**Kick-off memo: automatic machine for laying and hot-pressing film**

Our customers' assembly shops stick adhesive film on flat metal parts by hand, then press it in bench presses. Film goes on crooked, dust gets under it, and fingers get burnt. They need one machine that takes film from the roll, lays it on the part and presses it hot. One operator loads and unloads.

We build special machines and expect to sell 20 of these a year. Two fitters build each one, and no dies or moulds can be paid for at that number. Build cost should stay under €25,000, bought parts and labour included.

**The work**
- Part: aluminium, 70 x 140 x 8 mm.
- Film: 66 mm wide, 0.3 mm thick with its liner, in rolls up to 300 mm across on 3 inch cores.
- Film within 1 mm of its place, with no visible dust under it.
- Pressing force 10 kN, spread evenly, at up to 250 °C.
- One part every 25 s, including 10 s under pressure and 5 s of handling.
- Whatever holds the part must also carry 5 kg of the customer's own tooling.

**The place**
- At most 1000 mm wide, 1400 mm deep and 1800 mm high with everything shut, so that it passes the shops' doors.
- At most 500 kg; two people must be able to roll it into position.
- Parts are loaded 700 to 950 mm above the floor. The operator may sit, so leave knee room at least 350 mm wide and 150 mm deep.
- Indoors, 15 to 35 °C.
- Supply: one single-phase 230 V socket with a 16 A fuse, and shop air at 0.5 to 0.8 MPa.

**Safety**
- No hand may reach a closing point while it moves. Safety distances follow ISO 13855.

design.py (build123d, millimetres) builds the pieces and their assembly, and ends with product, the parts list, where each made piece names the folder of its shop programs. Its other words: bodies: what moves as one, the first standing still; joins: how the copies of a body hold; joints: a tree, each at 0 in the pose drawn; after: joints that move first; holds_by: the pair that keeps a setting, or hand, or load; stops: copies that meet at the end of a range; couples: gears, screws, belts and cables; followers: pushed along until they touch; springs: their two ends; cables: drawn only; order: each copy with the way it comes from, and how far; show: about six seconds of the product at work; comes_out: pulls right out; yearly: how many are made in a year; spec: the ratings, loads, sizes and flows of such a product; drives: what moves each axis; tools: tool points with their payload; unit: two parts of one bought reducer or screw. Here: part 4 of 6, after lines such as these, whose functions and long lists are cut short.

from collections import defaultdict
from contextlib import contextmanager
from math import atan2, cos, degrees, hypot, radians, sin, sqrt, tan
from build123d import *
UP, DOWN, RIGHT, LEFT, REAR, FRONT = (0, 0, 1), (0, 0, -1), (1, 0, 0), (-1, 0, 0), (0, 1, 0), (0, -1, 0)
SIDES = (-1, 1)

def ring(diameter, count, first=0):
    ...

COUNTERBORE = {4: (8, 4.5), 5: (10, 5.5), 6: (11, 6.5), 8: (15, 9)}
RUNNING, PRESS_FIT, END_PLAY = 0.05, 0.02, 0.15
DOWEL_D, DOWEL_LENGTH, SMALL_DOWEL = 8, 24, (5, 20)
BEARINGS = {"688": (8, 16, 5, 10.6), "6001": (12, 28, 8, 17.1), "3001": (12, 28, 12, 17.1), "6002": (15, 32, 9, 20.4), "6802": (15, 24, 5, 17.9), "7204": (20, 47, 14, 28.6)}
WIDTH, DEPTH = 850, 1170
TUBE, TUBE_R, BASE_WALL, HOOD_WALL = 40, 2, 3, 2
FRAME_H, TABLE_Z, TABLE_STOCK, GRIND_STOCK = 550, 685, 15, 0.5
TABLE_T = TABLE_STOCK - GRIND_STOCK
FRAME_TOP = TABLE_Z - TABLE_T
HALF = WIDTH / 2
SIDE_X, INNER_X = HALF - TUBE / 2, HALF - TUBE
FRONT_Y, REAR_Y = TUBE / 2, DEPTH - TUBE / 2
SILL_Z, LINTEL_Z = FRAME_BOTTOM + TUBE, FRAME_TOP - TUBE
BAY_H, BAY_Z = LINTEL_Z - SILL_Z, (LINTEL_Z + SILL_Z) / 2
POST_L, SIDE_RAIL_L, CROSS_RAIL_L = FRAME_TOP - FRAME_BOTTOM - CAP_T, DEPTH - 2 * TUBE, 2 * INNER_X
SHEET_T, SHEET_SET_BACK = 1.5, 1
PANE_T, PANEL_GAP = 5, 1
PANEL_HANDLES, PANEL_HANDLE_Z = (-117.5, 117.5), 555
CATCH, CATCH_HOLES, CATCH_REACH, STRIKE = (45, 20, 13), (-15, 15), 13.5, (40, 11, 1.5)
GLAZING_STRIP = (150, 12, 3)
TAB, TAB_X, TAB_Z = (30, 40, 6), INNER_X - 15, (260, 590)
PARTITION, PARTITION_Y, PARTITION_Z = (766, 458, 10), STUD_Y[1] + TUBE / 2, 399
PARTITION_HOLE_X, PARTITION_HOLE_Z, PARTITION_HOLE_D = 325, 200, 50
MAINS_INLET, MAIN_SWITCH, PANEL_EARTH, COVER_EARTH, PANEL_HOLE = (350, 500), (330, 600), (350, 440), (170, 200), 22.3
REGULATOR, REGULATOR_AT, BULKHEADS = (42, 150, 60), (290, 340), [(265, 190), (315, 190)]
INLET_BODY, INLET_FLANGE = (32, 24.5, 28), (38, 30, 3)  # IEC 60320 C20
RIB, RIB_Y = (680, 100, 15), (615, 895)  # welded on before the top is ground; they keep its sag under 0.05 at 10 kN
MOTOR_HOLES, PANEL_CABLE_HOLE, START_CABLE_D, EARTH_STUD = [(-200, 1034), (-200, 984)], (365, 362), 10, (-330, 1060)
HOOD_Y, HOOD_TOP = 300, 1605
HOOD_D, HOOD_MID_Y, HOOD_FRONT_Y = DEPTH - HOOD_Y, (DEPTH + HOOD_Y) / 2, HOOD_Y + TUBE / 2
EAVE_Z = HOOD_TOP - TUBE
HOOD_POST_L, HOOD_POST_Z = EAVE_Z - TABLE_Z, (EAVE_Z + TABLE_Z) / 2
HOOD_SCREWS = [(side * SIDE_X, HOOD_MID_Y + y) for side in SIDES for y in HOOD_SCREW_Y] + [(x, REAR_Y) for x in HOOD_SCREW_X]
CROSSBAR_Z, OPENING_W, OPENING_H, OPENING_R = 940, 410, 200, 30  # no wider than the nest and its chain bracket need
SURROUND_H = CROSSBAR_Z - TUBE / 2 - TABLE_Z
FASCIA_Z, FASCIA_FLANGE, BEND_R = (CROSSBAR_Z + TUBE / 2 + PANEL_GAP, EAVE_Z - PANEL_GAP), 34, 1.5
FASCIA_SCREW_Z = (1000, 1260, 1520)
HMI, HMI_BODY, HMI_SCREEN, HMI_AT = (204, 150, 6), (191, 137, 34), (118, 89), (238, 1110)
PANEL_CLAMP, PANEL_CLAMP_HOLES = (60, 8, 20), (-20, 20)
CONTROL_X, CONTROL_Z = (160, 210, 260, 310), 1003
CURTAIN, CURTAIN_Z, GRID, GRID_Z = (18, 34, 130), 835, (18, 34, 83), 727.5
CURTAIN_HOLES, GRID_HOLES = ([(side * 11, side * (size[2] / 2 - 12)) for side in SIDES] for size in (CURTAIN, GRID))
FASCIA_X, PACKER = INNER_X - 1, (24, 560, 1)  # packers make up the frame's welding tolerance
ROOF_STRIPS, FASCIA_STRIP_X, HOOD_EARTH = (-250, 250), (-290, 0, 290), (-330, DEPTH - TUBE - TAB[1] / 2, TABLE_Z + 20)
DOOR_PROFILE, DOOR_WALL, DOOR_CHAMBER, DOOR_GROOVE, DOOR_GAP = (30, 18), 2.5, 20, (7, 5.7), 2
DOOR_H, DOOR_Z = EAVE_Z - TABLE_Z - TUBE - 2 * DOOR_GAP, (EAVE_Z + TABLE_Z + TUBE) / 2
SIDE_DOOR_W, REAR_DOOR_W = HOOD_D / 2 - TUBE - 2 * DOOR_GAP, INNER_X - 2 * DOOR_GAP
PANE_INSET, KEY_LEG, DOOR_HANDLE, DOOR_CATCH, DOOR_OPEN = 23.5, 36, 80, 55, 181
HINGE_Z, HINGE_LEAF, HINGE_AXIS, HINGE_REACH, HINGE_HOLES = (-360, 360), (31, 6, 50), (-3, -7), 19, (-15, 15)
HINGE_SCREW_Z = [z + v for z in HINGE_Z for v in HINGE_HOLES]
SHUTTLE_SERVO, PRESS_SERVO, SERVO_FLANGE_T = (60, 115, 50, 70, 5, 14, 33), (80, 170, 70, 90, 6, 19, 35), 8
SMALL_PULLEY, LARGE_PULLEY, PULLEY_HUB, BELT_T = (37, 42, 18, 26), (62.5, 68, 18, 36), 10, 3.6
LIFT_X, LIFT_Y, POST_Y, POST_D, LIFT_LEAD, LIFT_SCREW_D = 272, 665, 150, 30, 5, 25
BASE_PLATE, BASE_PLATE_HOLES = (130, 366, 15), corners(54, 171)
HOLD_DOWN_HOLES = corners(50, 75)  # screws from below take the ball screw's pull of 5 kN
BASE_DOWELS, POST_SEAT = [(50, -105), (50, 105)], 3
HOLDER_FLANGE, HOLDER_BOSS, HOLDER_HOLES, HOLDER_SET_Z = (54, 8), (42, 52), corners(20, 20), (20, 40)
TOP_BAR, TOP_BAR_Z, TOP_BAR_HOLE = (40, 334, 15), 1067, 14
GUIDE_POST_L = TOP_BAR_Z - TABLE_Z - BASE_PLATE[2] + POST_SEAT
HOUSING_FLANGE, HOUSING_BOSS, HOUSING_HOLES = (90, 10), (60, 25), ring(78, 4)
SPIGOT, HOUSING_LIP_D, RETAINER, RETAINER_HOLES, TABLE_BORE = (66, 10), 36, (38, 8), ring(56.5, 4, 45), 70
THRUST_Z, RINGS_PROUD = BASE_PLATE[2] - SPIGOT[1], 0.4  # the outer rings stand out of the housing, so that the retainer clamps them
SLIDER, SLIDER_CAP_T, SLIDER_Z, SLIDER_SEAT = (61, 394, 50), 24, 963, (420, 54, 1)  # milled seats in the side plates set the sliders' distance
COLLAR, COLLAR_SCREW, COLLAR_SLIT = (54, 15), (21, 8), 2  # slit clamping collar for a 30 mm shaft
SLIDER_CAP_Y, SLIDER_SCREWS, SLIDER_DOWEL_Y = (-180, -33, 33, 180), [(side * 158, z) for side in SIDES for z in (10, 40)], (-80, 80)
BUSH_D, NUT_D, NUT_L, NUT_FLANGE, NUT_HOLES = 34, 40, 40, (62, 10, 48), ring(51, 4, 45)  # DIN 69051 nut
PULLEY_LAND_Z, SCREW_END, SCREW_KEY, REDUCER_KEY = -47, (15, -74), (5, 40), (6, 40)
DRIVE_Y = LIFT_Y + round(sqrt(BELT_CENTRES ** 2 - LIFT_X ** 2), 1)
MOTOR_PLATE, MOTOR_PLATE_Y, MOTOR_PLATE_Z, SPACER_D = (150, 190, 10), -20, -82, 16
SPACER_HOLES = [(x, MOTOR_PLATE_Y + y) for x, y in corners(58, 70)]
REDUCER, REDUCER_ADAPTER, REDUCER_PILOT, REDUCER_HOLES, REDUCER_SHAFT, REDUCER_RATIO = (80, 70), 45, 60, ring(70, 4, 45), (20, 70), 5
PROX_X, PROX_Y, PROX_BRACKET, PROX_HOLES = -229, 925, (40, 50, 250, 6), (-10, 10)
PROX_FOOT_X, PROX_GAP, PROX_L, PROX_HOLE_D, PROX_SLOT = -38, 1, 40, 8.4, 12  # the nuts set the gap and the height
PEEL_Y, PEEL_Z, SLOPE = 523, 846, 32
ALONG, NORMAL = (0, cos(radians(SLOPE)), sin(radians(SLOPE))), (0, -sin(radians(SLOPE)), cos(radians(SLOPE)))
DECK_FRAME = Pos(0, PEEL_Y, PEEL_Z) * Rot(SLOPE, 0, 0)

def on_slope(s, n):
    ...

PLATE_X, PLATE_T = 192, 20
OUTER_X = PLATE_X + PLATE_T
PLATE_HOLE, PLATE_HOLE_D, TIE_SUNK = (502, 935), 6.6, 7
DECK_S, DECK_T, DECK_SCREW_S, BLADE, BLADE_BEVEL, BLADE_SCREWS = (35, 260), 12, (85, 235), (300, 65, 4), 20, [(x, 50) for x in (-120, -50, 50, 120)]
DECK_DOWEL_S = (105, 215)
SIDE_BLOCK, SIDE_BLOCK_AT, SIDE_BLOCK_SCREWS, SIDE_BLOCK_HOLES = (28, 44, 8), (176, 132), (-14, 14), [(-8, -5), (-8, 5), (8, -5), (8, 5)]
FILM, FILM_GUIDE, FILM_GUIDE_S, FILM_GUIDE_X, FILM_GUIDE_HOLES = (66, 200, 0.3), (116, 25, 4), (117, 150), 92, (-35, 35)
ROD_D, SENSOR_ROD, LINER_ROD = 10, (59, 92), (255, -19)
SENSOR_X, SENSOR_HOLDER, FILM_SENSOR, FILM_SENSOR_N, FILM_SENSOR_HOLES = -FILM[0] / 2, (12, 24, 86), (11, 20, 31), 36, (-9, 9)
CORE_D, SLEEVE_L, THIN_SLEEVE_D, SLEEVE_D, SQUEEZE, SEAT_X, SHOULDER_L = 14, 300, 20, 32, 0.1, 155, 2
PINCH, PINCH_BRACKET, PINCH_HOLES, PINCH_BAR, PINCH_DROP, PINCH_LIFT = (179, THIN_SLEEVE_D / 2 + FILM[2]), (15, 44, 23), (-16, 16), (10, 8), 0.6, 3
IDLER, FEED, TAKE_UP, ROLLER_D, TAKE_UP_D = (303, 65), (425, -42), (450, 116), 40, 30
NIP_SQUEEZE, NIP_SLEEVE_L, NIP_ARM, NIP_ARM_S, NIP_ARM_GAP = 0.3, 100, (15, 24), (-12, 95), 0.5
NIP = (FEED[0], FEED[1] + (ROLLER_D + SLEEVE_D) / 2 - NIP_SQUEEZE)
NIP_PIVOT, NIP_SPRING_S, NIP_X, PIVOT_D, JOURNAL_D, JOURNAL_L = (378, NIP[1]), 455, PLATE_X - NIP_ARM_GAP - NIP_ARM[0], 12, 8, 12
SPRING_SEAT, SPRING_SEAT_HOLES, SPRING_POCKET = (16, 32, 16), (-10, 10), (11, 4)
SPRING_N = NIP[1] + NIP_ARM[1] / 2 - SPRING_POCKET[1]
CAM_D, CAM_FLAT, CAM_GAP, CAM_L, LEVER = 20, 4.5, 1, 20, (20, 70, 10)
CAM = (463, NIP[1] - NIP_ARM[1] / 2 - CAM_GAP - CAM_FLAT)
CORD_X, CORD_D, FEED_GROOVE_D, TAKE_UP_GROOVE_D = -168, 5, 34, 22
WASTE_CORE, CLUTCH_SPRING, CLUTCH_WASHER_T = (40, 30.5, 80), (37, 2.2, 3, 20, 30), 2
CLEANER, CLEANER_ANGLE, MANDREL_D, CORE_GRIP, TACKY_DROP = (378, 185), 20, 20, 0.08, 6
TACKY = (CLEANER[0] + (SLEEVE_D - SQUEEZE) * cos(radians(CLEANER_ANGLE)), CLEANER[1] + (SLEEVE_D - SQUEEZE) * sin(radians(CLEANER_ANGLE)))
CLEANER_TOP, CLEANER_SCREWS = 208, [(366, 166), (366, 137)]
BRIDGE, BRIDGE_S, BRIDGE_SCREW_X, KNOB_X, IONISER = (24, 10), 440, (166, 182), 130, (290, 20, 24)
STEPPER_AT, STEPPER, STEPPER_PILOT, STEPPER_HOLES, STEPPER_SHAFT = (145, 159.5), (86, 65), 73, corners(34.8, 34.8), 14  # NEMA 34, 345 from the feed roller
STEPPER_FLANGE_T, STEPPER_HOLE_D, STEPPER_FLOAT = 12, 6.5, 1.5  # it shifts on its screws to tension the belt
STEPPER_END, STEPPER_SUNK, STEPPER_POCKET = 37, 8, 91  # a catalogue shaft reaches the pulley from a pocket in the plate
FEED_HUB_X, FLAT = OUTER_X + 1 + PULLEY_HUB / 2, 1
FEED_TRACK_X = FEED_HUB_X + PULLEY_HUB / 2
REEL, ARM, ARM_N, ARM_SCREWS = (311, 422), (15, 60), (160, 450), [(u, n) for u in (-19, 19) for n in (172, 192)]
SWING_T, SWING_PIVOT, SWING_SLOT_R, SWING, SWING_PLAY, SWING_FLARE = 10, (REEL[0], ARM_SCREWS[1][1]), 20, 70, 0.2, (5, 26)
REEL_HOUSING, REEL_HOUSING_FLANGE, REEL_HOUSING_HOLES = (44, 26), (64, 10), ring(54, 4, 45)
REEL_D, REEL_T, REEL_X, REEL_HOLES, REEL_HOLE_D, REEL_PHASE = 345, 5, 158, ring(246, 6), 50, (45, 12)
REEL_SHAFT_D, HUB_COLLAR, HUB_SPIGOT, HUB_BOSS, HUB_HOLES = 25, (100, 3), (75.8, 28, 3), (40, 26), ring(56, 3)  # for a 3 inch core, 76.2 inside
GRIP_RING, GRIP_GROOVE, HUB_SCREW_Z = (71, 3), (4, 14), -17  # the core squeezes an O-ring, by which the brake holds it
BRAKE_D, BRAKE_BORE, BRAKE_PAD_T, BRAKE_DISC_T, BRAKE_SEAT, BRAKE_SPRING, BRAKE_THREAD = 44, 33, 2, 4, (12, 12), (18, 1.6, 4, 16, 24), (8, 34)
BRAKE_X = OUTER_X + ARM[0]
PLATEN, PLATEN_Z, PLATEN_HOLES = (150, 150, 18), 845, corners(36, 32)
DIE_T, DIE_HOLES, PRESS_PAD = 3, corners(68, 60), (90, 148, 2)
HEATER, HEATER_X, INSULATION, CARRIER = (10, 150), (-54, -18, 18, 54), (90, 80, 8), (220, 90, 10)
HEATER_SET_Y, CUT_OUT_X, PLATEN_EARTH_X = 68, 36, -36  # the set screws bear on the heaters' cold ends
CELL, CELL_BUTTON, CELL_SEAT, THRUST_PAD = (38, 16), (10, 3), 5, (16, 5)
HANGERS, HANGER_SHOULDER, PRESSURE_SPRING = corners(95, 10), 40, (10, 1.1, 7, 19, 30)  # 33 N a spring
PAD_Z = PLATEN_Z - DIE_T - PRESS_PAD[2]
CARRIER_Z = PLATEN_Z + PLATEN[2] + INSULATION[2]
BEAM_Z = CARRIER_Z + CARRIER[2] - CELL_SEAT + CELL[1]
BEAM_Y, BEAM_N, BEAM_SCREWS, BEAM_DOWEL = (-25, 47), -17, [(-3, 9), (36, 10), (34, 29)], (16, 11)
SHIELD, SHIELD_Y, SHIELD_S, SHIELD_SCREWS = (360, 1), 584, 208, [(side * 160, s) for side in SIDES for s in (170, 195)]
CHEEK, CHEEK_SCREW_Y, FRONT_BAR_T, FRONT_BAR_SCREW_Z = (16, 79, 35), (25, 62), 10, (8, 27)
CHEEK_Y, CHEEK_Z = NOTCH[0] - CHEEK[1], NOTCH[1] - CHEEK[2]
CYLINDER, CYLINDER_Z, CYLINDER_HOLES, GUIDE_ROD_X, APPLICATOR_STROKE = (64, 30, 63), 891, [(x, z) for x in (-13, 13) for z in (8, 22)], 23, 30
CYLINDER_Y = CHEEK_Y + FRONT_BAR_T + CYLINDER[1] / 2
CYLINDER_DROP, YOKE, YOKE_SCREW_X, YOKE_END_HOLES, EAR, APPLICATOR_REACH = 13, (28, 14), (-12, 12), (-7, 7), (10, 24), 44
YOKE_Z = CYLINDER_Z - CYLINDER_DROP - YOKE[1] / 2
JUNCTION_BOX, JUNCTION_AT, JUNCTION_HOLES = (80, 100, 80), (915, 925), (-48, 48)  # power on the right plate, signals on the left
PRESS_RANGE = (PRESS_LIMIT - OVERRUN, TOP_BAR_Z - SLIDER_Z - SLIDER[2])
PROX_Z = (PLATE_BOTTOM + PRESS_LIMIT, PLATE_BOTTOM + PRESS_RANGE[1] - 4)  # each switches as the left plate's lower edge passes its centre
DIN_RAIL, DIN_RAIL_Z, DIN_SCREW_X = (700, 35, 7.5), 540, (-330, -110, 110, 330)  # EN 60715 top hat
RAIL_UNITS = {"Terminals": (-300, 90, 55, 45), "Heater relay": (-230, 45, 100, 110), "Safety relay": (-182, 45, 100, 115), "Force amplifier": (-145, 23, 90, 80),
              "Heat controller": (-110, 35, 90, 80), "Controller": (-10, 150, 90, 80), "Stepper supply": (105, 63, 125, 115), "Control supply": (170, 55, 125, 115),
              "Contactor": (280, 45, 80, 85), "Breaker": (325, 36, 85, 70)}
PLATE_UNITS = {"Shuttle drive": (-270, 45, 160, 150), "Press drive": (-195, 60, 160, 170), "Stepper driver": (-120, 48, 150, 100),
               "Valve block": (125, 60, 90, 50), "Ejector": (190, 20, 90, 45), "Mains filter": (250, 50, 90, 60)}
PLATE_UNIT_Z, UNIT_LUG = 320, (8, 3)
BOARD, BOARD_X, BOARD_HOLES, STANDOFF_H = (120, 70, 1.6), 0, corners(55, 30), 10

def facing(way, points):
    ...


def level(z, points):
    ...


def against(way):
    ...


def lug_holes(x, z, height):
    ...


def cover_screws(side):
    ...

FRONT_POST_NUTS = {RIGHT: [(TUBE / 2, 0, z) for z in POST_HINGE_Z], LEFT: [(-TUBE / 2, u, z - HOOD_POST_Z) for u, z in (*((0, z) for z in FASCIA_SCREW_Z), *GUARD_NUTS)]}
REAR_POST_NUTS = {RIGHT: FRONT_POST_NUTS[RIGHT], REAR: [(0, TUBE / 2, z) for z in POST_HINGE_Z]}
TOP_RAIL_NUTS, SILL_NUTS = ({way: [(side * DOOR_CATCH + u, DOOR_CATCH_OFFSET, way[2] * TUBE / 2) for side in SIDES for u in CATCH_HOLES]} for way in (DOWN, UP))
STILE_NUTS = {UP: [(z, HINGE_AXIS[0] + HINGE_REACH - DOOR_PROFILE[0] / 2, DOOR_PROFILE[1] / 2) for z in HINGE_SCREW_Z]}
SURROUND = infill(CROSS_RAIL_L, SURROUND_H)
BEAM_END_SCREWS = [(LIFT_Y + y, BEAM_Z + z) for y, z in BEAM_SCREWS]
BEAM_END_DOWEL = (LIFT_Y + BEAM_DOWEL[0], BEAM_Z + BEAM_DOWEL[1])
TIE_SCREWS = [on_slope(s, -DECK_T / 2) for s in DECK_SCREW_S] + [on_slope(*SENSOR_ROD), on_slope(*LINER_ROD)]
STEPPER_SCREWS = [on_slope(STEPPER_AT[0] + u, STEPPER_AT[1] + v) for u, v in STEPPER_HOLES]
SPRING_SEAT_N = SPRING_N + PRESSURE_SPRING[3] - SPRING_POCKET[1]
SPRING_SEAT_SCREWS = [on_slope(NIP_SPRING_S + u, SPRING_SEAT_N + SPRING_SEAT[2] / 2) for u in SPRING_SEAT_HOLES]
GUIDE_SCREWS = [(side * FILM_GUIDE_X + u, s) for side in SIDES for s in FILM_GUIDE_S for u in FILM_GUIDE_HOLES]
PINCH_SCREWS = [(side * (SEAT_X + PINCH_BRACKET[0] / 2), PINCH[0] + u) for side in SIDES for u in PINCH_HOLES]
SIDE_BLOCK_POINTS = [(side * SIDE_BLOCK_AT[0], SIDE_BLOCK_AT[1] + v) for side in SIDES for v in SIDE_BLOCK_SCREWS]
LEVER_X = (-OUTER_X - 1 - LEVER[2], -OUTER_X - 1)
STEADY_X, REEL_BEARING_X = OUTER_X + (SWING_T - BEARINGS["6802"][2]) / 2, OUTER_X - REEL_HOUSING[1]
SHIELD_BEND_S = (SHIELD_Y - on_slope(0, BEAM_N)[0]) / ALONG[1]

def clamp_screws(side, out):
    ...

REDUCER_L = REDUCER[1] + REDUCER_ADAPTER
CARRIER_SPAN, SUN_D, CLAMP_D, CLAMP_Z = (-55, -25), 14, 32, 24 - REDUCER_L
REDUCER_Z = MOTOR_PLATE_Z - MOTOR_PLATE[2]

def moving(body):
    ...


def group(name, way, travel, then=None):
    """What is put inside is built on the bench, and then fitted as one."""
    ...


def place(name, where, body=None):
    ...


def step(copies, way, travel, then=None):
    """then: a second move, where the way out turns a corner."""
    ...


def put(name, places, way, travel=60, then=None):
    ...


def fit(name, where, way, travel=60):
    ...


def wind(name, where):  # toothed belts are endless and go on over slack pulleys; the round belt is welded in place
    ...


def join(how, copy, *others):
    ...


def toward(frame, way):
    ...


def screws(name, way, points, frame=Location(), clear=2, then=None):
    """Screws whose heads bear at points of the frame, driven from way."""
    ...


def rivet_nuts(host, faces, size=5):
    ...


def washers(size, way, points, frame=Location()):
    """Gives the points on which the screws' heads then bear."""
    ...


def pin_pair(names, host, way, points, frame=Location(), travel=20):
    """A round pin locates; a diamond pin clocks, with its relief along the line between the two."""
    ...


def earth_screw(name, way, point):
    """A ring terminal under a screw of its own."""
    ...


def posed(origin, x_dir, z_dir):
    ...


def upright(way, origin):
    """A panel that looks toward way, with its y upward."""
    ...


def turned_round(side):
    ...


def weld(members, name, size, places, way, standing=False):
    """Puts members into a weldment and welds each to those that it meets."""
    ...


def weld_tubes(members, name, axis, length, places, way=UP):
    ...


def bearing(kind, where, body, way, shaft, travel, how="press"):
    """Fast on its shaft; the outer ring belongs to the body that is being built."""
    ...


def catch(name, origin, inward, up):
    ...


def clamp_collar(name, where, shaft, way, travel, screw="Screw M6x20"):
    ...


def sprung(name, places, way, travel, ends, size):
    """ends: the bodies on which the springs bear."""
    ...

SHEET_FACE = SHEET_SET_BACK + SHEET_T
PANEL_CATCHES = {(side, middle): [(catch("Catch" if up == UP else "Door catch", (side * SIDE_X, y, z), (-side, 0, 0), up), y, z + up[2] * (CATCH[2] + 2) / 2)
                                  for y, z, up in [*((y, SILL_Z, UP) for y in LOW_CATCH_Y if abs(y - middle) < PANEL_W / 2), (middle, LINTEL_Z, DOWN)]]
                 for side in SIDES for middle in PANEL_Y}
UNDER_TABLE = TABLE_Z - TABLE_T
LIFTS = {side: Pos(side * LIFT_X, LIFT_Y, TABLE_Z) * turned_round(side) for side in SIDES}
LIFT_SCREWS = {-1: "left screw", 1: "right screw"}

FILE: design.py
for side, lift in LIFTS.items():
    deck = lift * Pos(0, 0, BASE_PLATE[2])
    with group(f"posts {side}", UP, 60):
        fit("Base plate", lift, UP)
        for y in (-POST_Y, POST_Y):
            holder = deck * Pos(0, y, 0)
            post = fit("Guide post", holder * Pos(0, 0, -POST_SEAT), UP)
            screws("Screw M8x20", DOWN, [(0, y, COUNTERBORE[8][1])], lift)
            fit("Post holder", holder, UP, GUIDE_POST_L)
            screws("Screw M6x20", UP, level(HOLDER_FLANGE[1], HOLDER_HOLES), holder)
            screws("Set screw M6x6", RIGHT, [(POST_D / 2 + 6, 0, z) for z in HOLDER_SET_Z], holder)
            clamp_collar("Stop collar", lift * Pos(0, y, SLIDER_Z + PRESS_RANGE[0] - COLLAR[1] - TABLE_Z), post, UP, 160)
    screws("Screw M8x20", UP, level(-COUNTERBORE[8][1], BASE_PLATE_HOLES), deck)
    screws("Screw M8x30", DOWN, washers(8, DOWN, level(-TABLE_T, HOLD_DOWN_HOLES), lift), lift, 2 * TUBE, (side * HALF, 0, 0))
    with group(LIFT_SCREWS[side], UP, 100):
        screw = place("Lift screw", lift, LIFT_SCREWS[side])
        step([screw, place("Lift nut", lift * Pos(0, 0, SLIDER_Z - TABLE_Z), "head")], UP, 60)
        fit("Bearing housing", deck, DOWN, 120)
        for k in (1, 0):
            bearing("7204", lift * Pos(0, 0, THRUST_Z + k * BEARINGS["7204"][2]), LIFT_SCREWS[side], DOWN, screw, 120)
        with moving(LIFT_SCREWS[side]):
            fit("Lock nut", lift * Pos(0, 0, THRUST_Z), DOWN, 90)
            fit("Screw key", lift * Pos(SCREW_END[0] / 2 - 0.6 * SCREW_KEY[0], 0, PULLEY_LAND_Z), toward(lift, RIGHT), 10)
        fit("Retainer", lift * Pos(0, 0, THRUST_Z - RETAINER[1]), DOWN, 90)
        screws("Screw M4x16", DOWN, level(THRUST_Z - RETAINER[1], RETAINER_HOLES), lift)
    screws("Screw M6x20", UP, level(HOUSING_FLANGE[1], HOUSING_HOLES), deck)


# ---- 5. The head, built on the bench between its side plates
# The web runs from under the reel, over the yellow cleaning roller, behind the idler, under the pinch roller and down the deck; the white roll takes the dirt off the yellow one.
# The liner returns between deck and heat shield, over the liner rod, under and round the feed roller, and round the nip roller up to the take-up
def axle(station, x=0, way=RIGHT):
    """A frame on a roller's axis: z across the machine, x up the slope."""
    return posed((x, *on_slope(*station)), ALONG, way)


def roller(body, where, core, seat_x, kind, way=RIGHT, cover=None, dress=None, travel=15):
    """Gives its two outer rings. dress: puts on what else the shaft carries."""
    width = BEARINGS[kind][2]
    with group(body, way, travel):
        with moving(body):
            shaft = fit(core, where, way)
            if cover:
                join("glue", fit(cover, where, RIGHT, SLEEVE_L + 30), shaft)
            if dress:
                dress(shaft)
        rings = [bearing(kind, where * Pos(0, 0, side * (seat_x + width / 2) - width / 2), body, (side, 0, 0), shaft, 60) for side in SIDES]
    return rings


def lay_in(rings, *forks):
    for ring_copy, seat_copy in zip(rings, forks):
        join("rests", ring_copy, seat_copy)


def adhesive_roll(mandrel):
    join("press", fit("White sleeve", axle(CLEANER, -SLEEVE_L / 2), RIGHT, SLEEVE_L + 30), mandrel)


def clutch(shaft):
    end = WASTE_CORE[2] / 2
    washer_x = -end - BRAKE_PAD_T - CLUTCH_WASHER_T
    spring_x = washer_x - CLUTCH_SPRING[3]
    clamp_collar("Clutch collar", axle(TAKE_UP, spring_x - COLLAR[1]), shaft, RIGHT, 300)
    sprung("Clutch spring", [axle(TAKE_UP, spring_x)], RIGHT, 300, ("take-up", "take-up"), CLUTCH_SPRING)
    join("glue", fit("Clutch washer", axle(TAKE_UP, washer_x), RIGHT, 300), fit("Clutch pad", axle(TAKE_UP, -end - BRAKE_PAD_T), RIGHT, 300))
    with moving("waste core"):
        fit("Waste core", axle(TAKE_UP, -end), RIGHT, 300)
    join("glue", fit("Clutch pad", axle(TAKE_UP, end), RIGHT, 300), "Clutch collar-2")
    clamp_collar("Clutch collar", axle(TAKE_UP, end + BRAKE_PAD_T), shaft, RIGHT, 300, "Thumb screw M6x20")


BEAM_FIXING, TIE_FIXING = ("Screw M8x25", COUNTERBORE[8][1], BEAM_END_SCREWS), ("Screw M5x25", TIE_SUNK, TIE_SCREWS)
CLEANER_FIXING = ("Screw M6x25", COUNTERBORE[6][1], [on_slope(*p) for p in CLEANER_SCREWS])


def plate_screws(side, name, sunk, points):
    screws(name, (side, 0, 0), [(side * (OUTER_X - sunk), y, z) for y, z in points])


def junction_box(side):
    inward = (-side, 0, 0)
    fit("Junction box", Pos(side * PLATE_X, *JUNCTION_AT) * Rot(0, 90 - 90 * side, 0), inward)
    screws("Button screw M4x12", inward, [(side * (PLATE_X - UNIT_LUG[1]), JUNCTION_AT[0], JUNCTION_AT[1] + v) for v in JUNCTION_HOLES])


PLATEN_REAR, PLATEN_MID = LIFT_Y + PLATEN[1] / 2, PLATEN_Z + PLATEN[2] / 2
APPLICATOR_AT = (0, CYLINDER_Y + APPLICATOR_REACH, YOKE_Z)
with moving("head"), group("head", UP, 140):
    fit("Left plate", Pos(-PLATE_X, PEEL_Y, PEEL_Z), LEFT)
    junction_box(-1)
    with group("platen", RIGHT, 30):
        platen, carrier, beam = (Pos(0, LIFT_Y, z) for z in (PLATEN_Z, CARRIER_Z, BEAM_Z))
        fit("Platen", platen, DOWN)
        put("Heater", facing(REAR, [(x, PLATEN_REAR, PLATEN_MID) for x in HEATER_X]), REAR, PLATEN[1] + 5)
        screws("Set screw M4x5", UP, [(x, HEATER_SET_Y, (PLATEN[2] + HEATER[0] - RUNNING) / 2 + 5) for x in HEATER_X], platen)
        put("Thermocouple", facing(REAR, [(0, PLATEN_REAR, PLATEN_MID)]), REAR, 15)
        put("Thermal cut-out", facing(REAR, [(CUT_OUT_X, PLATEN_REAR, PLATEN_MID)]), REAR, 15)
        earth_screw("Screw M6x10", REAR, (PLATEN_EARTH_X, PLATEN_REAR, PLATEN_MID))
        join("glue", fit("Die plate", platen * Pos(0, 0, -DIE_T), DOWN), fit("Press pad", Pos(0, LIFT_Y, PAD_Z), DOWN))  # silicone adhesive for 300 C
        screws("Sunk screw M4x10", DOWN, level(-DIE_T, DIE_HOLES), platen)
        fit("Insulation", platen * Pos(0, 0, PLATEN[2]), UP)
        fit("Carrier", carrier, UP)
        screws("Sunk screw M6x30", UP, level(CARRIER[2], PLATEN_HOLES), carrier)
        fit("Load cell", beam * Pos(0, 0, -CELL[1]), UP)
        with group("beam", UP, 60):
            join("press", fit("Press beam", beam, UP), fit("Thrust pad", beam, DOWN, 10))
            fit("Heat shield", DECK_FRAME * Pos(0, SHIELD_BEND_S, BEAM_N), NORMAL)
            screws("Button screw M4x8", UP, level(BEAM_N + SHIELD[1], SHIELD_SCREWS), DECK_FRAME)
        sprung("Pressure spring", [carrier * Pos(x, y, -PRESSURE_SPRING[3]) for x, y in HANGERS], DOWN, 30, ("head", "head"), PRESSURE_SPRING)
        put("Shoulder screw 6x40", [beam * where for where in facing(DOWN, level(0, HANGERS))], DOWN, HANGER_SHOULDER + 15)
        for side in SIDES:
            join("press", fit("Dowel", posed((side * (PLATE_X - DOWEL_LENGTH / 2), *BEAM_END_DOWEL), UP, (side, 0, 0)), (side, 0, 0), 20), "Press beam-1")
    plate_screws(-1, *BEAM_FIXING)
    with group("deck", RIGHT, 30):
        fit("Deck", DECK_FRAME, NORMAL)
        for side in SIDES:
            pin_pair(("Deck dowel", "Deck diamond pin"), "Deck-1", (side, 0, 0), [(side * (PLATE_X - SMALL_DOWEL[1] / 2), s, -DECK_T / 2) for s in DECK_DOWEL_S], DECK_FRAME)
        put("Side block", [DECK_FRAME * Pos(side * SIDE_BLOCK_AT[0], SIDE_BLOCK_AT[1], 0) for side in SIDES], NORMAL)
        screws("Screw M4x12", UP, level(SIDE_BLOCK[2] - COUNTERBORE[4][1], SIDE_BLOCK_POINTS), DECK_FRAME)
        fit("Peel blade", DECK_FRAME, NORMAL)
        screws("Sunk screw M4x12", UP, level(0, BLADE_SCREWS), DECK_FRAME)
        put("Film guide", [DECK_FRAME * Pos(side * FILM_GUIDE_X, s, 0) for side in SIDES for s in FILM_GUIDE_S], NORMAL)
        screws("Button screw M4x12", UP, level(FILM_GUIDE[2], GUIDE_SCREWS), DECK_FRAME)
        join("rests", fit("Film", DECK_FRAME * Pos(0, FILM[1] / 2, 0), NORMAL), "Deck-1")
        with group("pinch", NORMAL, 30):
            with moving("pinch bearings"):
                roller("pinch roller", axle(PINCH), "Roller core", SEAT_X, "688", cover="Thin sleeve")
            for side in SIDES:
                fit("Pinch bracket", DECK_FRAME * Pos(side * SEAT_X, PINCH[0], 0) * turned_round(side), (side, 0, 0), 20)
        screws("Screw M4x30", UP, level(PINCH_BRACKET[2], PINCH_SCREWS[::2]), DECK_FRAME)
        fit("Pinch bar", DECK_FRAME * Pos(0, PINCH[0] + PINCH_HOLES[1], PINCH_BRACKET[2]), NORMAL)
        screws("Screw M4x40", UP, level(PINCH_BRACKET[2] + PINCH_BAR[1], PINCH_SCREWS[1::2]), DECK_FRAME)
    put("Tie rod", [axle(SENSOR_ROD), axle(LINER_ROD)], RIGHT, 30)
    plate_screws(-1, *TIE_FIXING)
    holder = DECK_FRAME * Pos(SENSOR_X, *SENSOR_ROD)
    with group("film sensor", RIGHT, PLATE_X - SENSOR_X + 20):
        fit("Sensor holder", holder, LEFT)
        fit("Film sensor", holder * Pos(0, 0, FILM_SENSOR_N - SENSOR_ROD[1]), RIGHT)
        screws("Screw M3x20", RIGHT, [(FILM_SENSOR[0], 0, FILM_SENSOR_N - SENSOR_ROD[1] + v) for v in FILM_SENSOR_HOLES], holder)
    screws("Set screw M5x6", UP, [(-SENSOR_HOLDER[0] / 2, 0, ROD_D / 2 + 6)], holder)
    roller("idler", axle(IDLER), "Idler", PLATE_X, "6001")
    roller("feed roller", axle(FEED), "Feed roller", PLATE_X, "6001")
    with moving("nip arms"), group("nip", RIGHT, 20):
        arms = {side: DECK_FRAME * Pos(side * NIP_X, *NIP_PIVOT) for side in SIDES}
        fit("Left nip arm", arms[-1], LEFT)
        fit("Pivot shaft", axle(NIP_PIVOT), RIGHT, 40)
        roller("nip roller", axle(NIP), "Nip core", NIP_X, "688", cover="Nip sleeve")
        fit("Right nip arm", arms[1], RIGHT, 40)
        for side, arm in arms.items():
            screws("Set screw M5x6", UP, [(side * NIP_ARM[0] / 2, 0, PIVOT_D / 2 + 6)], arm)
        with moving("release"):
            fit("Cam shaft", axle(CAM) * Rot(0, 0, 90), against(NORMAL), 30)
    with group("cleaner", RIGHT, 30):
        fit("Left cleaner bracket", DECK_FRAME * Pos(-SEAT_X, *CLEANER), LEFT)
        bridge = DECK_FRAME * Pos(0, BRIDGE_S, CLEANER_TOP)
        fit("Bridge", bridge, NORMAL)
        fit("Right cleaner bracket", DECK_FRAME * Pos(SEAT_X, *CLEANER), RIGHT)
        screws("Screw M5x16", UP, [(side * x, 0, BRIDGE[1] - COUNTERBORE[5][1]) for side in SIDES for x in BRIDGE_SCREW_X], bridge)
        fit("Ioniser", bridge, ALONG)
        put("Knob", [bridge * Pos(side * KNOB_X, 0, BRIDGE[1]) for side in SIDES], NORMAL, 25)
    plate_screws(-1, *CLEANER_FIXING)
    with group("right plate", RIGHT, 70):
        fit("Right plate", Pos(PLATE_X, PEEL_Y, PEEL_Z), RIGHT)
        stepper = axle(STEPPER_AT, PLATE_X + STEPPER_SUNK)
        step([place("Stepper", stepper), place("Stepper cap", stepper * Pos(0, 0, -STEPPER[1])), place("Stepper rotor", stepper, "feed motor")], LEFT, 60)
        screws("Screw M5x20", LEFT, washers(5, LEFT, [(PLATE_X + STEPPER_SUNK - STEPPER_FLANGE_T, y, z) for y, z in STEPPER_SCREWS]))
        junction_box(1)
    for fixing in (BEAM_FIXING, TIE_FIXING, CLEANER_FIXING):
        plate_screws(1, *fixing)
    for side in SIDES:
        over_arm = DECK_FRAME * Pos(side * (PLATE_X - SPRING_SEAT[0] / 2), NIP_SPRING_S, 0)
        sprung("Pressure spring", [over_arm * Pos(0, 0, SPRING_N)], NORMAL, 20, ("nip arms", "head"), PRESSURE_SPRING)
        fit("Spring seat", over_arm * Pos(0, 0, SPRING_SEAT_N), NORMAL, 20)
        plate_screws(side, "Screw M5x25", TIE_SUNK, SPRING_SEAT_SCREWS)
    with moving("release"):
        lever = axle(CAM, LEVER_X[0]) * Rot(0, 0, 90)
        fit("Release lever", lever, LEFT, 20)
        screws("Set screw M5x6", RIGHT, [(JOURNAL_D / 2 - FLAT + 6, 0, LEVER[2] / 2)], lever)
    lay_in(roller("cleaning roller", axle(CLEANER), "Mandrel", SEAT_X, "688", NORMAL, dress=adhesive_roll, travel=50), "Left cleaner bracket-1", "Right cleaner bracket-1")
    with moving("tacky bearings"):
        roller("tacky roller", axle(TACKY), "Roller core", SEAT_X, "688", NORMAL, "Yellow sleeve", travel=50)
    lay_in(roller("take-up", axle(TAKE_UP), "Take-up", PLATE_X, "6001", ALONG, dress=clutch, travel=60), "Left plate-1", "Right plate-1")
    wind("Round belt", axle(FEED, CORD_X) * Rot(0, 0, degrees(atan2(TAKE_UP[1] - FEED[1], TAKE_UP[0] - FEED[0]))))
    for body, name, station, screw, bore in (("feed motor", "Motor pulley", STEPPER_AT, 6, STEPPER_SHAFT), ("feed roller", "Feed pulley", FEED, 8, BEARINGS["6001"][0])):
        with moving(body):
            hub = axle(station, FEED_HUB_X)
            fit(name, hub, RIGHT, 40)
            screws(f"Set screw M5x{screw}", RIGHT, [(bore / 2 - FLAT + screw, 0, 0)], hub)
    wind("Feed belt", axle(STEPPER_AT, FEED_TRACK_X + SMALL_PULLEY[2] / 2) * Rot(0, 0, degrees(atan2(FEED[1] - STEPPER_AT[1], FEED[0] - STEPPER_AT[0]))))
    with group("applicator", DOWN, 100):
        cylinder, yoke = Pos(0, CYLINDER_Y, CYLINDER_Z), Pos(0, CYLINDER_Y, YOKE_Z)
        fit("Front bar", Pos(0, CHEEK_Y, CHEEK_Z), FRONT)
        for side, name in zip(SIDES, ("Left cheek", "Right cheek")):
            fit(name, Pos(side * PLATE_X, CHEEK_Y, CHEEK_Z), (side, 0, 0))
            screws("Screw M5x25", (side, 0, 0), [(side * (PLATE_X + CHEEK[0]), CHEEK_Y + FRONT_BAR_T / 2, CHEEK_Z + z) for z in FRONT_BAR_SCREW_Z])
        step([place("Cylinder", cylinder), place("Piston", cylinder, "applicator")], REAR, 30)
        screws("Screw M5x12", FRONT, [(x, CHEEK_Y + COUNTERBORE[5][1], CYLINDER_Z + z) for x, z in CYLINDER_HOLES])
        with moving("applicator"):
            with group("yoke", DOWN, 30):
                fit("Yoke", yoke, DOWN)
                ears = [yoke * Pos(side * SEAT_X, 0, 0) * Rot(0, 90 - 90 * side, 0) for side in SIDES]
                fit("Ear", ears[0], LEFT)
                roller("applicator roller", posed(APPLICATOR_AT, REAR, RIGHT), "Roller core", SEAT_X, "688", cover="Black sleeve")
                fit("Ear", ears[1], RIGHT)
                for ear in ears:
                    screws("Screw M5x20", RIGHT, [(EAR[0], y, 0) for y in YOKE_END_HOLES], ear)
            screws("Screw M5x16", DOWN, [(x, 0, COUNTERBORE[5][1] - YOKE[1] / 2) for x in YOKE_SCREW_X], yoke)
    screws("Screw M5x40", DOWN, [(side * (PLATE_X + CHEEK[0] / 2), CHEEK_Y + y, CHEEK_Z + COUNTERBORE[5][1]) for side in SIDES for y in CHEEK_SCREW_Y])
    for side, lift in LIFTS.items():
        out, slider = (side, 0, 0), lift * Pos(0, 0, SLIDER_Z - TABLE_Z)
        with group(f"slider {side}", out, 30):
            half = fit("Slider block", slider, out)
            pin_pair(("Dowel", "Diamond pin"), half, LEFT, [(DOWEL_LENGTH / 2 - SLIDER[0], side * y, SLIDER[2] / 2) for y in SLIDER_DOWEL_Y], slider)
            bushes = put("Bush", [slider * Pos(0, y, 0) for y in (-POST_Y, POST_Y)], out, 30)
            cap = fit("Slider cap", slider, out)
            for bush in bushes:
                join("glue", bush, half, cap)  # retaining compound
            screws("Screw M8x30", RIGHT, [(SLIDER_CAP_T - COUNTERBORE[8][1], y, SLIDER[2] / 2) for y in SLIDER_CAP_Y], slider)
        for pair in (SLIDER_SCREWS[:2], SLIDER_SCREWS[2:]):
            screws("Screw M8x30", against(out), [(side * (PLATE_X + COUNTERBORE[8][1]), LIFT_Y + y, SLIDER_Z + z) for y, z in pair], clear=12)
for number, (side, lift) in enumerate(LIFTS.items(), 1):
    with moving("head"):
        screws("Screw M6x20", DOWN, level(SLIDER_Z - TABLE_Z - NUT_FLANGE[1], NUT_HOLES), lift)
    bar = lift * Pos(0, 0, TOP_BAR_Z - TABLE_Z)
    join("press", bearing("6001", bar, LIFT_SCREWS[side], UP, f"Lift screw-{number}", 20), fit("Top bar", bar, UP, 20))
    screws("Screw M8x20", UP, [(0, y, TOP_BAR[2] - COUNTERBORE[8][1]) for y in (-POST_Y, POST_Y)], bar)
fit("Switch bracket", Pos(PROX_X, PROX_Y, TABLE_Z), LEFT)
screws("Screw M6x20", UP, [(PROX_X + PROX_FOOT_X, PROX_Y + v, TABLE_Z + PROX_BRACKET[3]) for v in PROX_HOLES])
put("Switch nut", facing(RIGHT, [(PROX_X, PROX_Y, z) for z in PROX_Z]), REAR, 20)
put("Proximity switch", facing(RIGHT, [(-OUTER_X - PROX_GAP, PROX_Y, z) for z in PROX_Z]), LEFT, PROX_L)
put("Switch nut", facing(LEFT, [(PROX_X - PROX_BRACKET[3], PROX_Y, z) for z in PROX_Z]), LEFT, PROX_L)


# ---- 6. The reel
def reel_flange(side, travel):
    out, phase = (side, 0, 0), radians(REEL_PHASE[side > 0])
    hub = posed((side * REEL_X, *on_slope(*REEL)), (0, cos(phase), sin(phase)), against(out))
    with group(f"flange {side}", out, travel):
        fit("Reel hub", hub, out)
        fit("Grip ring", hub * Pos(0, 0, GRIP_GROOVE[1]), against(out), 20)
        fit("Reel flange", hub * Pos(0, 0, -REEL_T), out)
        screws("Button screw M5x16", DOWN, level(-REEL_T, HUB_HOLES), hub)
    put("Thumb screw M6x20", [hub * where for where in facing(LEFT, [(-REEL_SHAFT_D / 2 - 20, 0, HUB_SCREW_Z)])], toward(hub, LEFT), 15)


SWING_ARM = DECK_FRAME * Pos(-OUTER_X, *SWING_PIVOT)
with moving("head"):
    arm, housing = DECK_FRAME * Pos(OUTER_X, *REEL), axle(REEL, OUTER_X)
    with group("reel", NORMAL, 60):
        with moving("reel"):
            shaft = fit("Reel shaft", axle(REEL), RIGHT)
            reel_flange(1, 160)
        bearing("6002", axle(REEL, REEL_BEARING_X), "reel", RIGHT, shaft, 100)
        fit("Reel housing", housing, RIGHT, 100)
        bearing("6002", axle(REEL, BRAKE_X, LEFT), "reel", RIGHT, shaft, 60)
        fit("Reel arm", arm, RIGHT, 70)
        screws("Screw M5x25", RIGHT, [(ARM[0], u, v) for u, v in REEL_HOUSING_HOLES], arm)
        with moving("reel"):
            bearing("6802", axle(REEL, -STEADY_X, LEFT), "reel", LEFT, shaft, 20, "glue")
    screws("Screw M6x20", RIGHT, [(ARM[0] - COUNTERBORE[6][1], u, n - REEL[1]) for u, n in ARM_SCREWS], arm)
    with moving("reel"):
        spring_x = BRAKE_X + BRAKE_PAD_T + BRAKE_DISC_T
        join("glue", fit("Brake pad", axle(REEL, BRAKE_X), RIGHT), fit("Brake disc", axle(REEL, BRAKE_X + BRAKE_PAD_T), RIGHT))
        fit("Brake spring", axle(REEL, spring_x), RIGHT)
        fit("Brake nut", axle(REEL, spring_x + BRAKE_SPRING[3] + 18.4, LEFT), RIGHT, 30)
        fit("Brake lock nut", axle(REEL, spring_x + BRAKE_SPRING[3] + 18.4), RIGHT, 15)
    with moving("left flange"):
        reel_flange(-1, 120)
    with moving("swing arm"):
        fit("Swing arm", SWING_ARM, LEFT, 20)
    put("Shoulder screw 8x10", [SWING_ARM * where for where in facing(LEFT, [(0, 0, 0)])], LEFT, 25)
    put("Arm knob", [SWING_ARM * where for where in facing(LEFT, [(-SWING_T, 0, -SWING_SLOT_R)])], LEFT, 30)

# ---- 7. The press drive under the table
DRIVE = Pos(0, DRIVE_Y, TABLE_Z)
TRACK_RISE = (PULLEY_HUB + LARGE_PULLEY[2]) / 2
for side, lift in LIFTS.items():
    with moving(LIFT_SCREWS[side]):
        hub = lift * Pos(0, 0, PULLEY_LAND_Z) * Rot(90 - 90 * side, 0, 0)
        fit("Screw pulley", hub, DOWN)
        screws("Set screw M5x8", RIGHT, [(SCREW_END[0] / 2 + 0.4 * SCREW_KEY[0] + 8, 0, 0)], hub, LARGE_PULLEY[1] / 2, (0, 0, -2 * TUBE))
with group("press drive", DOWN, 2 * TUBE, (HALF + MOTOR_PLATE[0], 0, 0)):
    reducer, servo, hub = DRIVE * Pos(0, 0, REDUCER_Z), DRIVE * Pos(0, 0, REDUCER_Z - REDUCER_L), DRIVE * Pos(0, 0, PULLEY_LAND_Z)
    step([place("Reducer case", reducer), place("Reducer input", reducer, "press motor"), place("Reducer output", reducer, "reducer shaft")], UP, 30)
    step([place("Press servo", servo), place("Press rotor", servo, "press motor")], DOWN, 40)
    with moving("press motor"):
        screws("Set screw M5x6", RIGHT, [(PRESS_SERVO[5] / 2 - FLAT + 6, 0, CLAMP_Z)], reducer, PRESS_SERVO[0] / 2)
    screws("Screw M6x20", DOWN, level(-SERVO_FLANGE_T, ring(PRESS_SERVO[3], 4, 45)), servo)
    fit("Motor plate", reducer, UP, 80)
    screws("Screw M6x20", UP, level(MOTOR_PLATE[2], REDUCER_HOLES), reducer)
    with moving("reducer shaft"):
        fit("Reducer key", hub * Pos(REDUCER_SHAFT[0] / 2 - 0.6 * REDUCER_KEY[0], 0, 0), RIGHT, 10)
        fit("Twin pulley", hub, UP)
        screws("Set screw M5x6", RIGHT, [(REDUCER_SHAFT[0] / 2 + 0.4 * REDUCER_KEY[0] + 6, 0, 0)], hub)
    put("Spacer", [DRIVE * Pos(x, y, MOTOR_PLATE_Z) for x, y in SPACER_HOLES], UP)
screws("Screw M8x90", DOWN, washers(8, DOWN, level(0, SPACER_HOLES), reducer), reducer)
for side in SIDES:
    wind("Press belt", hub * Pos(0, 0, side * TRACK_RISE) * Rot(0, 0, degrees(atan2(LIFT_Y - DRIVE_Y, side * LIFT_X))))

# ---- 8. The hood
with group("hood", UP, 950):
    hood, sill_z, top_z = [], TABLE_Z + TUBE / 2, EAVE_Z + TUBE / 2
    weld_tubes(hood, "Rear sill", "X", CROSS_RAIL_L, [Pos(0, REAR_Y, sill_z) * Rot(0, 0, 180)])
    weld_tubes(hood, "Rear post", "Z", HOOD_POST_L, [Pos(side * SIDE_X, REAR_Y, HOOD_POST_Z) * Rot(0, 0, 45 - 45 * side) for side in SIDES])
    weld_tubes(hood, "Side sill", "X", HOOD_D - 2 * TUBE, [Pos(side * SIDE_X, HOOD_MID_Y, sill_z) * Rot(0, 0, 90 * side) for side in SIDES])
    weld_tubes(hood, "Front post", "Z", HOOD_POST_L, [Pos(side * SIDE_X, HOOD_FRONT_Y, HOOD_POST_Z) * turned_round(side) for side in SIDES])
    weld_tubes(hood, "Crossbar", "X", CROSS_RAIL_L, [Pos(0, HOOD_FRONT_Y, CROSSBAR_Z)], FRONT)
    weld_tubes(hood, "Front top rail", "X", WIDTH, [Pos(0, HOOD_FRONT_Y, top_z)])
    weld_tubes(hood, "Rear top rail", "X", WIDTH, [Pos(0, REAR_Y, top_z) * Rot(0, 0, 180)])
    weld_tubes(hood, "Side top rail", "X", HOOD_D, [Pos(side * SIDE_X, HOOD_MID_Y, top_z) * Rot(0, 0, 90 * side) for side in SIDES])
    weld(hood, "Surround", SURROUND, [upright(FRONT, (0, HOOD_Y + SHEET_FACE, TABLE_Z + SURROUND_H / 2))], FRONT, True)
    ledge, half_strip = Pos(0, HOOD_MID_Y, HOOD_TOP - PANE_T - GLAZING_STRIP[2]), GLAZING_STRIP[1] / 2
    weld(hood, "Roof strip", GLAZING_STRIP, [ledge * where for side in SIDES for u in ROOF_STRIPS
                                             for where in (Pos(side * (INNER_X - half_strip), u, 0) * Rot(0, 0, 90), Pos(u, side * (HOOD_D / 2 - TUBE - half_strip), 0))], UP, True)
    weld(hood, "Fascia strip", GLAZING_STRIP, [upright(REAR, (x, HOOD_Y + SHEET_FACE, z)) for x in FASCIA_STRIP_X for z in (CROSSBAR_Z + TUBE / 2 + half_strip, EAVE_Z - half_strip)], FRONT, True)
    weld(hood, "Hood tab", TAB, [Pos(HOOD_EARTH) * Pos(0, 0, -TAB[2])], FRONT, True)
    for rail in ("Rear top rail-1", "Side top rail-1", "Side top rail-2"):
        rivet_nuts(rail, TOP_RAIL_NUTS, 4)
    for sill in ("Rear sill-1", "Side sill-1", "Side sill-2"):
        rivet_nuts(sill, SILL_NUTS, 4)
    earth_screw("Screw M6x10", UP, HOOD_EARTH)
    for k in (1, 2):
        rivet_nuts(f"Front post-{k}", FRONT_POST_NUTS)
        rivet_nuts(f"Rear post-{k}", REAR_POST_NUTS)
    for side in SIDES:
        for name, z, holes in (("Light curtain", CURTAIN_Z, CURTAIN_HOLES), ("Light grid", GRID_Z, GRID_HOLES)):
            where = Pos(side * INNER_X, HOOD_FRONT_Y, z) * turned_round(side)
            fit(name, where, (-side, 0, 0), 20)
            screws("Screw M5x25", LEFT, [(COUNTERBORE[5][1] - CURTAIN[0], u, v) for u, v in holes], where, 12)
    fascia = upright(FRONT, (0, HOOD_Y + SHEET_FACE, FASCIA_Z[0]))
    with group("fascia", FRONT, 60):
        join("glue", fit("Fascia", fascia, FRONT), fit("Window", fascia * Pos(0, 0, -PANE_T), REAR))  # bonding tape
        panel = fascia * Pos(HMI_AT[0], HMI_AT[1] - FASCIA_Z[0], SHEET_T)
        step([place("Touch panel", panel), place("Screen", panel * Pos(0, 0, HMI[2] - 2))], FRONT, 50)
        join("glue", "Screen-1", "Touch panel-1")  # bonded by its maker
        for side in SIDES:
            fit("Panel clamp", panel * turned_round(side) * Pos(0, HMI_BODY[1] / 2, -SHEET_T), REAR)
            screws("Screw M4x16", (0, side, 0), clamp_screws(side, PANEL_CLAMP[1]), panel)
    for side in SIDES:
        fit("Packer", upright((-side, 0, 0), (side * INNER_X, HOOD_FRONT_Y, FASCIA_SCREW_Z[1])), REAR, 40)
        screws("Button screw M5x12", (-side, 0, 0), [(side * (FASCIA_X - SHEET_T), HOOD_FRONT_Y, z) for z in FASCIA_SCREW_Z])
    for x, (name, cap, height) in zip(CONTROL_X, (("Control", "Red cap", 9), ("Control", "White cap", 9), ("Control", "Blue cap", 9), ("Stop button", "Stop mushroom", 18))):
        where = fascia * Pos(x, CONTROL_Z - FASCIA_Z[0], SHEET_T)
        step([place(name, where), place(cap, where * Pos(0, 0, height))], FRONT, 50)
        fit("Control nut", where * Pos(0, 0, -SHEET_T - 6), REAR, 50)
for k in range(0, len(HOOD_SCREWS), 2):
    screws("Screw M8x16", UP, level(TABLE_Z + HOOD_WALL, HOOD_SCREWS[k:k + 2]), clear=TUBE + 5)
join("glue", fit("Roof", Pos(0, HOOD_MID_Y, HOOD_TOP - PANE_T), UP), *(f"Roof strip-{k + 1}" for k in range(4 * len(ROOF_STRIPS))))  # bonding tape

# ---- 9. Doors and panels. A door's frame: x from the hinge across it, y into the hood
DOOR_JOINTS = []


def door(name, corner, across, inward, width, kind):
    frame = posed((*corner, DOOR_Z), across, Vector(across).cross(Vector(inward)))
    up, (bar, thick), out = toward(frame, UP)[2], DOOR_PROFILE, against(inward)

    def member(piece, u, z, to_middle, way):
        return fit(piece, frame * posed((u, thick / 2, z), Vector(to_middle).cross(Vector(FRONT)), FRONT), way)

    def keys(stile, u, way):
        copies = [fit("Corner key", frame * posed((u, thick / 2, side * DOOR_H / 2), way, Vector(way).cross(Vector(0, 0, -side))), (0, 0, side * up)) for side in SIDES]
        join("crimp", stile, *copies)
        return copies

    catch_u = width + DOOR_GAP - DOOR_CATCH
    magnet, _ = (catch(piece, (frame * Pos(catch_u, thick + STRIKE[2] + CATCH_REACH, end * up * (EAVE_Z - DOOR_Z))).position, inward, (0, 0, -end)) for piece, end in (("Door catch", 1), ("Catch", -1)))
    with moving(name), group(name, out, 60):
        near = keys(rivet_nuts(member("Hinge stile", bar / 2, 0, RIGHT, across), STILE_NUTS), 0, RIGHT)
        rails = [member(f"{kind} door rail", width / 2, side * (DOOR_H - bar) / 2, (0, 0, -side), across) for side in SIDES]
        with group(name + " pane", across, width):
            pane = frame * posed((width / 2, (thick + PANE_T) / 2, 0), RIGHT, FRONT)
            join("snap", fit(f"{kind} pane", pane, out), fit("Handle", pane * Pos(width / 2 + DOOR_GAP - DOOR_HANDLE, 0, PANE_T) * Rot(0, 0, 90), out, 20))
        with group(name + " stile", across, 60):
            far = keys(member("Closing stile", width - bar / 2, 0, LEFT, across), width, LEFT)
        for rail, *ends in zip(rails, near, far):
            join("crimp", rail, *ends)
        for piece, end in (("Strike", -1), ("Coded strike", 1)):
            strike = fit(piece, frame * posed((catch_u, thick, end * up * (DOOR_H - STRIKE[1] - 1) / 2), RIGHT, REAR), inward)
            join("glue", strike, rails[end * up > 0])
        for z in HINGE_Z:
            pin = frame * Pos(*HINGE_AXIS, z)
            step([place("Fixed leaf", pin, "frame"), place("Swinging leaf", pin)], out, 20)
        screws("Sunk screw M5x16", FRONT, [(HINGE_AXIS[0] + HINGE_REACH, -HINGE_LEAF[1], z) for z in HINGE_SCREW_Z], frame)
    screws("Sunk screw M5x16", FRONT, [(HINGE_AXIS[0] - HINGE_REACH, -HINGE_LEAF[1], z) for z in HINGE_SCREW_Z], frame)
    DOOR_JOINTS.append({"name": name, "type": "hinge", "on": "frame", "moves": name, "at": list((frame * Pos(*HINGE_AXIS, HINGE_Z[0])).position), "axis": [0, 0, -up],
                        "range": [0, DOOR_OPEN], "holds_by": [strike, magnet]})


for side, hand in zip(SIDES, ("left", "right")):
    inward = (-side, 0, 0)
    door(f"{hand} front door", (side * HALF, HOOD_Y + TUBE + DOOR_GAP), REAR, inward, SIDE_DOOR_W, "Side")
    door(f"{hand} back door", (side * HALF, DEPTH - TUBE - DOOR_GAP), FRONT, inward, SIDE_DOOR_W, "Side")
    door(f"rear {hand} door", (side * (INNER_X - DOOR_GAP), DEPTH), inward, FRONT, REAR_DOOR_W, "Rear")
for (side, middle), catches in PANEL_CATCHES.items():
    out = (side, 0, 0)
    with group(f"panel {side} {middle}", out, 40):
        where = upright(out, (side * (HALF - PANE_T), middle, SILL_Z))
        panel = fit("Lower panel", where, out)
        join("snap", panel, *put("Handle", [where * Pos(u, PANEL_HANDLE_Z - SILL_Z, PANE_T) for u in PANEL_HANDLES], out, 20))
        for magnet, y, z in catches:
            strike = fit("Coded strike" if magnet.startswith("Door") else "Strike", upright(against(out), (side * (HALF - PANE_T), y, z)), against(out))
            join("glue", strike, panel)
            join("magnet", strike, magnet)


def on_rear(point):
    return upright(REAR, (point[0], DEPTH + SHEET_T, point[1]))


def earth_stud(point):
    screws("Screw M6x12", UP, [(0, 0, 0)], on_rear(point))
    fit("Earth tag", on_rear(point) * Pos(0, 0, -SHEET_T - 1), FRONT)
    fit("Earth nut", on_rear(point) * Pos(0, 0, -SHEET_T - 1 - 5.2), FRONT)


with group("service panel", REAR, 60):
    join("snap", fit("Service panel", upright(FRONT, (0, DEPTH + SHEET_T, BAY_Z)), REAR), fit("Mains inlet", on_rear(MAINS_INLET), REAR))
    fit("Main switch", on_rear(MAIN_SWITCH), REAR, 50)
    fit("Control nut", on_rear(MAIN_SWITCH) * Pos(0, 0, -SHEET_T - 6), FRONT, 50)
    earth_stud(PANEL_EARTH)
    put("Air inlet", [on_rear(point) for point in BULKHEADS], REAR, 25)
    put("Air inlet nut", [on_rear(point) * Pos(0, 0, -SHEET_T - 5) for point in BULKHEADS], FRONT, 20)
    fit("Regulator", on_rear(REGULATOR_AT), REAR)
    lugs = lug_holes(*REGULATOR_AT, REGULATOR[1])
    screws("Screw M4x12", REAR, [(x, DEPTH + SHEET_T + UNIT_LUG[1], z) for x, z in lugs])
    put("Fan nut", facing(FRONT, [(x, DEPTH, z) for x, z in lugs]), FRONT, 20)
with group("rear cover", REAR, 60):
    fit("Rear cover", upright(FRONT, (0, DEPTH + SHEET_T, BAY_Z)), REAR)
    earth_stud(COVER_EARTH)
for side in SIDES:
    screws("Button screw M5x12", REAR, [(x, DEPTH + SHEET_T, z) for x, z in cover_screws(side)])


# ======== Cables and hoses
# 230 V 16 A   inlet, main switch, breaker; from there the control supply, and through two contactors in series and the mains filter the terminals
#              terminals -> shuttle drive (2.8 A, peak 8.4 A), press drive (5.1 A, peak 15 A), heater relay (6.5 A), and looped on from its input the stepper supply
# earth        inlet -> earth blocks; from them a wire and a screw each for service panel, rear cover, table, base frame and hood; for the platen the heater cable's third core
# 48 V 5 A     stepper supply -> stepper driver -> stepper cable (4 x 0.75 mm2, 4 A) -> right junction box -> stepper
# 24 V 5 A     control supply -> controller, safety controller, sensor board, right fan, and the terminals for the left fan; about 3 A in all
# shuttle      shuttle drive -> power cable (4 x 0.75 mm2) and encoder cable; home and limit sensors -> sensor board
# press        press drive -> power and brake cable (4 x 1.5 + 2 x 0.5 mm2) and encoder cable; two proximity switches -> sensor board
# heat         heat controller -> heater relay -> heater cable (3 x 1.5 mm2) -> right junction box -> cut-out in series with the four heaters; thermocouple -> left box -> heat controller
#              The set point goes to 250 C for polyimide film; polyester is pressed at 160 C
# film         film sensor and ioniser -> left junction box -> sensor board
# stop         every guard reaches the safety controller on two channels. The stop button and the coded switches of six doors and four panels (two chains, cable of five cores)
#              halt the drives as below, and then drop both contactors, whose mirror contacts it reads back, and the dump valve
# run          nothing moves unless both start buttons are held; the head also needs curtain and grids clear, none of them blanked or muted. Letting go or reaching in
#              is a stop of category 1, which leaves mains and heat on: both servos brake under power (safe stop 1), then the press brake closes and all three drives lose their torque.
# press force  load cell -> left junction box -> force amplifier -> analogue input of the controller, which stops at the set force; the drive's torque limit backs it up at 12 kN
# panel        controller -> touch panel -> three lit buttons
# air 0.5 MPa  inlet -> regulator, outside on the service panel -> valve block -> both ends of the cylinder, and the ejector -> energy chain -> nest
CABLES = []
MAINS, MOTOR, SIGNAL, EARTH, AIR = "black rubber", "#303030 rubber", "#707070 rubber", "#9ab820 rubber", "#8fa3b8 plastic"
BEND = 3.5  # diameters


def cable(d, finish, *way):
    """way: corners, each rounded (a fourth number is its own radius); a body's name puts the corners after it on that body, across a free loop."""
    runs, through = [("frame", [])], []
    for point in way:
        if isinstance(point, str):
            runs.append((point, []))
        else:
            runs[-1][1].append((*point, BEND * d))
    for body, run in runs:
        points, radii = [Vector(point[:3]) for point in run], [point[3] for point in run]
        headings = [(end - start).normalized() for start, end in zip(points, points[1:])]
        marks = [(points[0], headings[0])] if points else []
        for corner, radius, before, after in zip(points[1:], radii[1:], headings, headings[1:]):
            half = radians(before.get_angle(after)) / 2
            reach, rise = radius * tan(half), radius * (1 / cos(half) - 1)
            if rise > 0.01:
                marks += [(corner - before * reach, before), (corner + (after - before).normalized() * rise, (before + after).normalized()), (corner + after * reach, after)]
        marks += [(points[-1], headings[-1])] if points else []
        through += [[body, [round(v, 2) for v in point], [round(v, 4) for v in heading]]
                    for (point, heading), last in zip(marks, [None, *marks]) if last is None or (point - last[0]).dot(heading) > 1]
    CABLES.append({"d": d, "finish": finish, "through": through})


def terminal(name, face, x=0, y=15):
    """A terminal on the upper (1) or lower (-1) face of a piece of switchgear."""
    middle, _, height, _ = {**RAIL_UNITS, **PLATE_UNITS}[name]
    return middle + x, PARTITION_Y + y, (DIN_RAIL_Z if name in RAIL_UNITS else PLATE_UNIT_Z) + face * height / 2


def at_z(point, z):
    return *point[:2], z


def lane(start, z, end):
    """Up or down to z, across, and up or down again."""
    return start, at_z(start, z), at_z(end, z), end


def from_board(plug, y):
    x, z = BOARD_X - plug[0], PLATE_UNIT_Z + plug[1]
    return (x, PARTITION_Y + STANDOFF_H + BOARD[2], z), (x, PARTITION_Y + y, z)


def from_front(name, x, z, y):
    middle, _, _, depth = RAIL_UNITS[name]
    return (middle + x, PARTITION_Y + depth, DIN_RAIL_Z + z), (middle + x, PARTITION_Y + y, DIN_RAIL_Z + z)


def near(centre, u, v, z):
    return centre[0] + u, centre[1] + v, z


def sloped(x, s, n):
    return x, *on_slope(s, n)


# ---- Within the switchgear bay
UPPER_LANE, MIDDLE_LANE, FLOOR_LANE, TABLE_LANE = 630, 445, PARTITION_HOLE_Z, FRAME_TOP - RIB[1] - 25
SWITCH_BACK = DEPTH + SHEET_T - 42
INLET_BACK = DEPTH + SHEET_T - INLET_BODY[2]
cable(8, MAINS, (MAINS_INLET[0], INLET_BACK, MAINS_INLET[1]), *((x, SWITCH_BACK - 35, z) for x, z in (MAINS_INLET, MAIN_SWITCH)), (MAIN_SWITCH[0], SWITCH_BACK, MAIN_SWITCH[1]))
cable(6, MAINS, *lane((MAIN_SWITCH[0] - 4, SWITCH_BACK + 12, MAIN_SWITCH[1] - 9), MIDDLE_LANE + 23, terminal("Breaker", -1, 5, 30)))
for k, (x, y, z) in enumerate(((MAINS_INLET[0], INLET_BACK, MAINS_INLET[1] - 9), *((x, DEPTH - 1, z + 7) for x, z in (PANEL_EARTH, COVER_EARTH)))):
    start, lane_y, lane_z = terminal("Terminals", -1, 8 * k - 20, 30), INLET_BACK - 20 - 5 * k, MIDDLE_LANE - 30 - 5 * k
    cable(3.5, EARTH, start, at_z(start, lane_z), (start[0], lane_y, lane_z), (x, lane_y, lane_z), (x, lane_y, z), (x, y, z))
cable(3.5, EARTH, *lane(terminal("Terminals", 1, -40, 25), UPPER_LANE, near(EARTH_STUD, 7, 0, UNDER_TABLE - 1)))
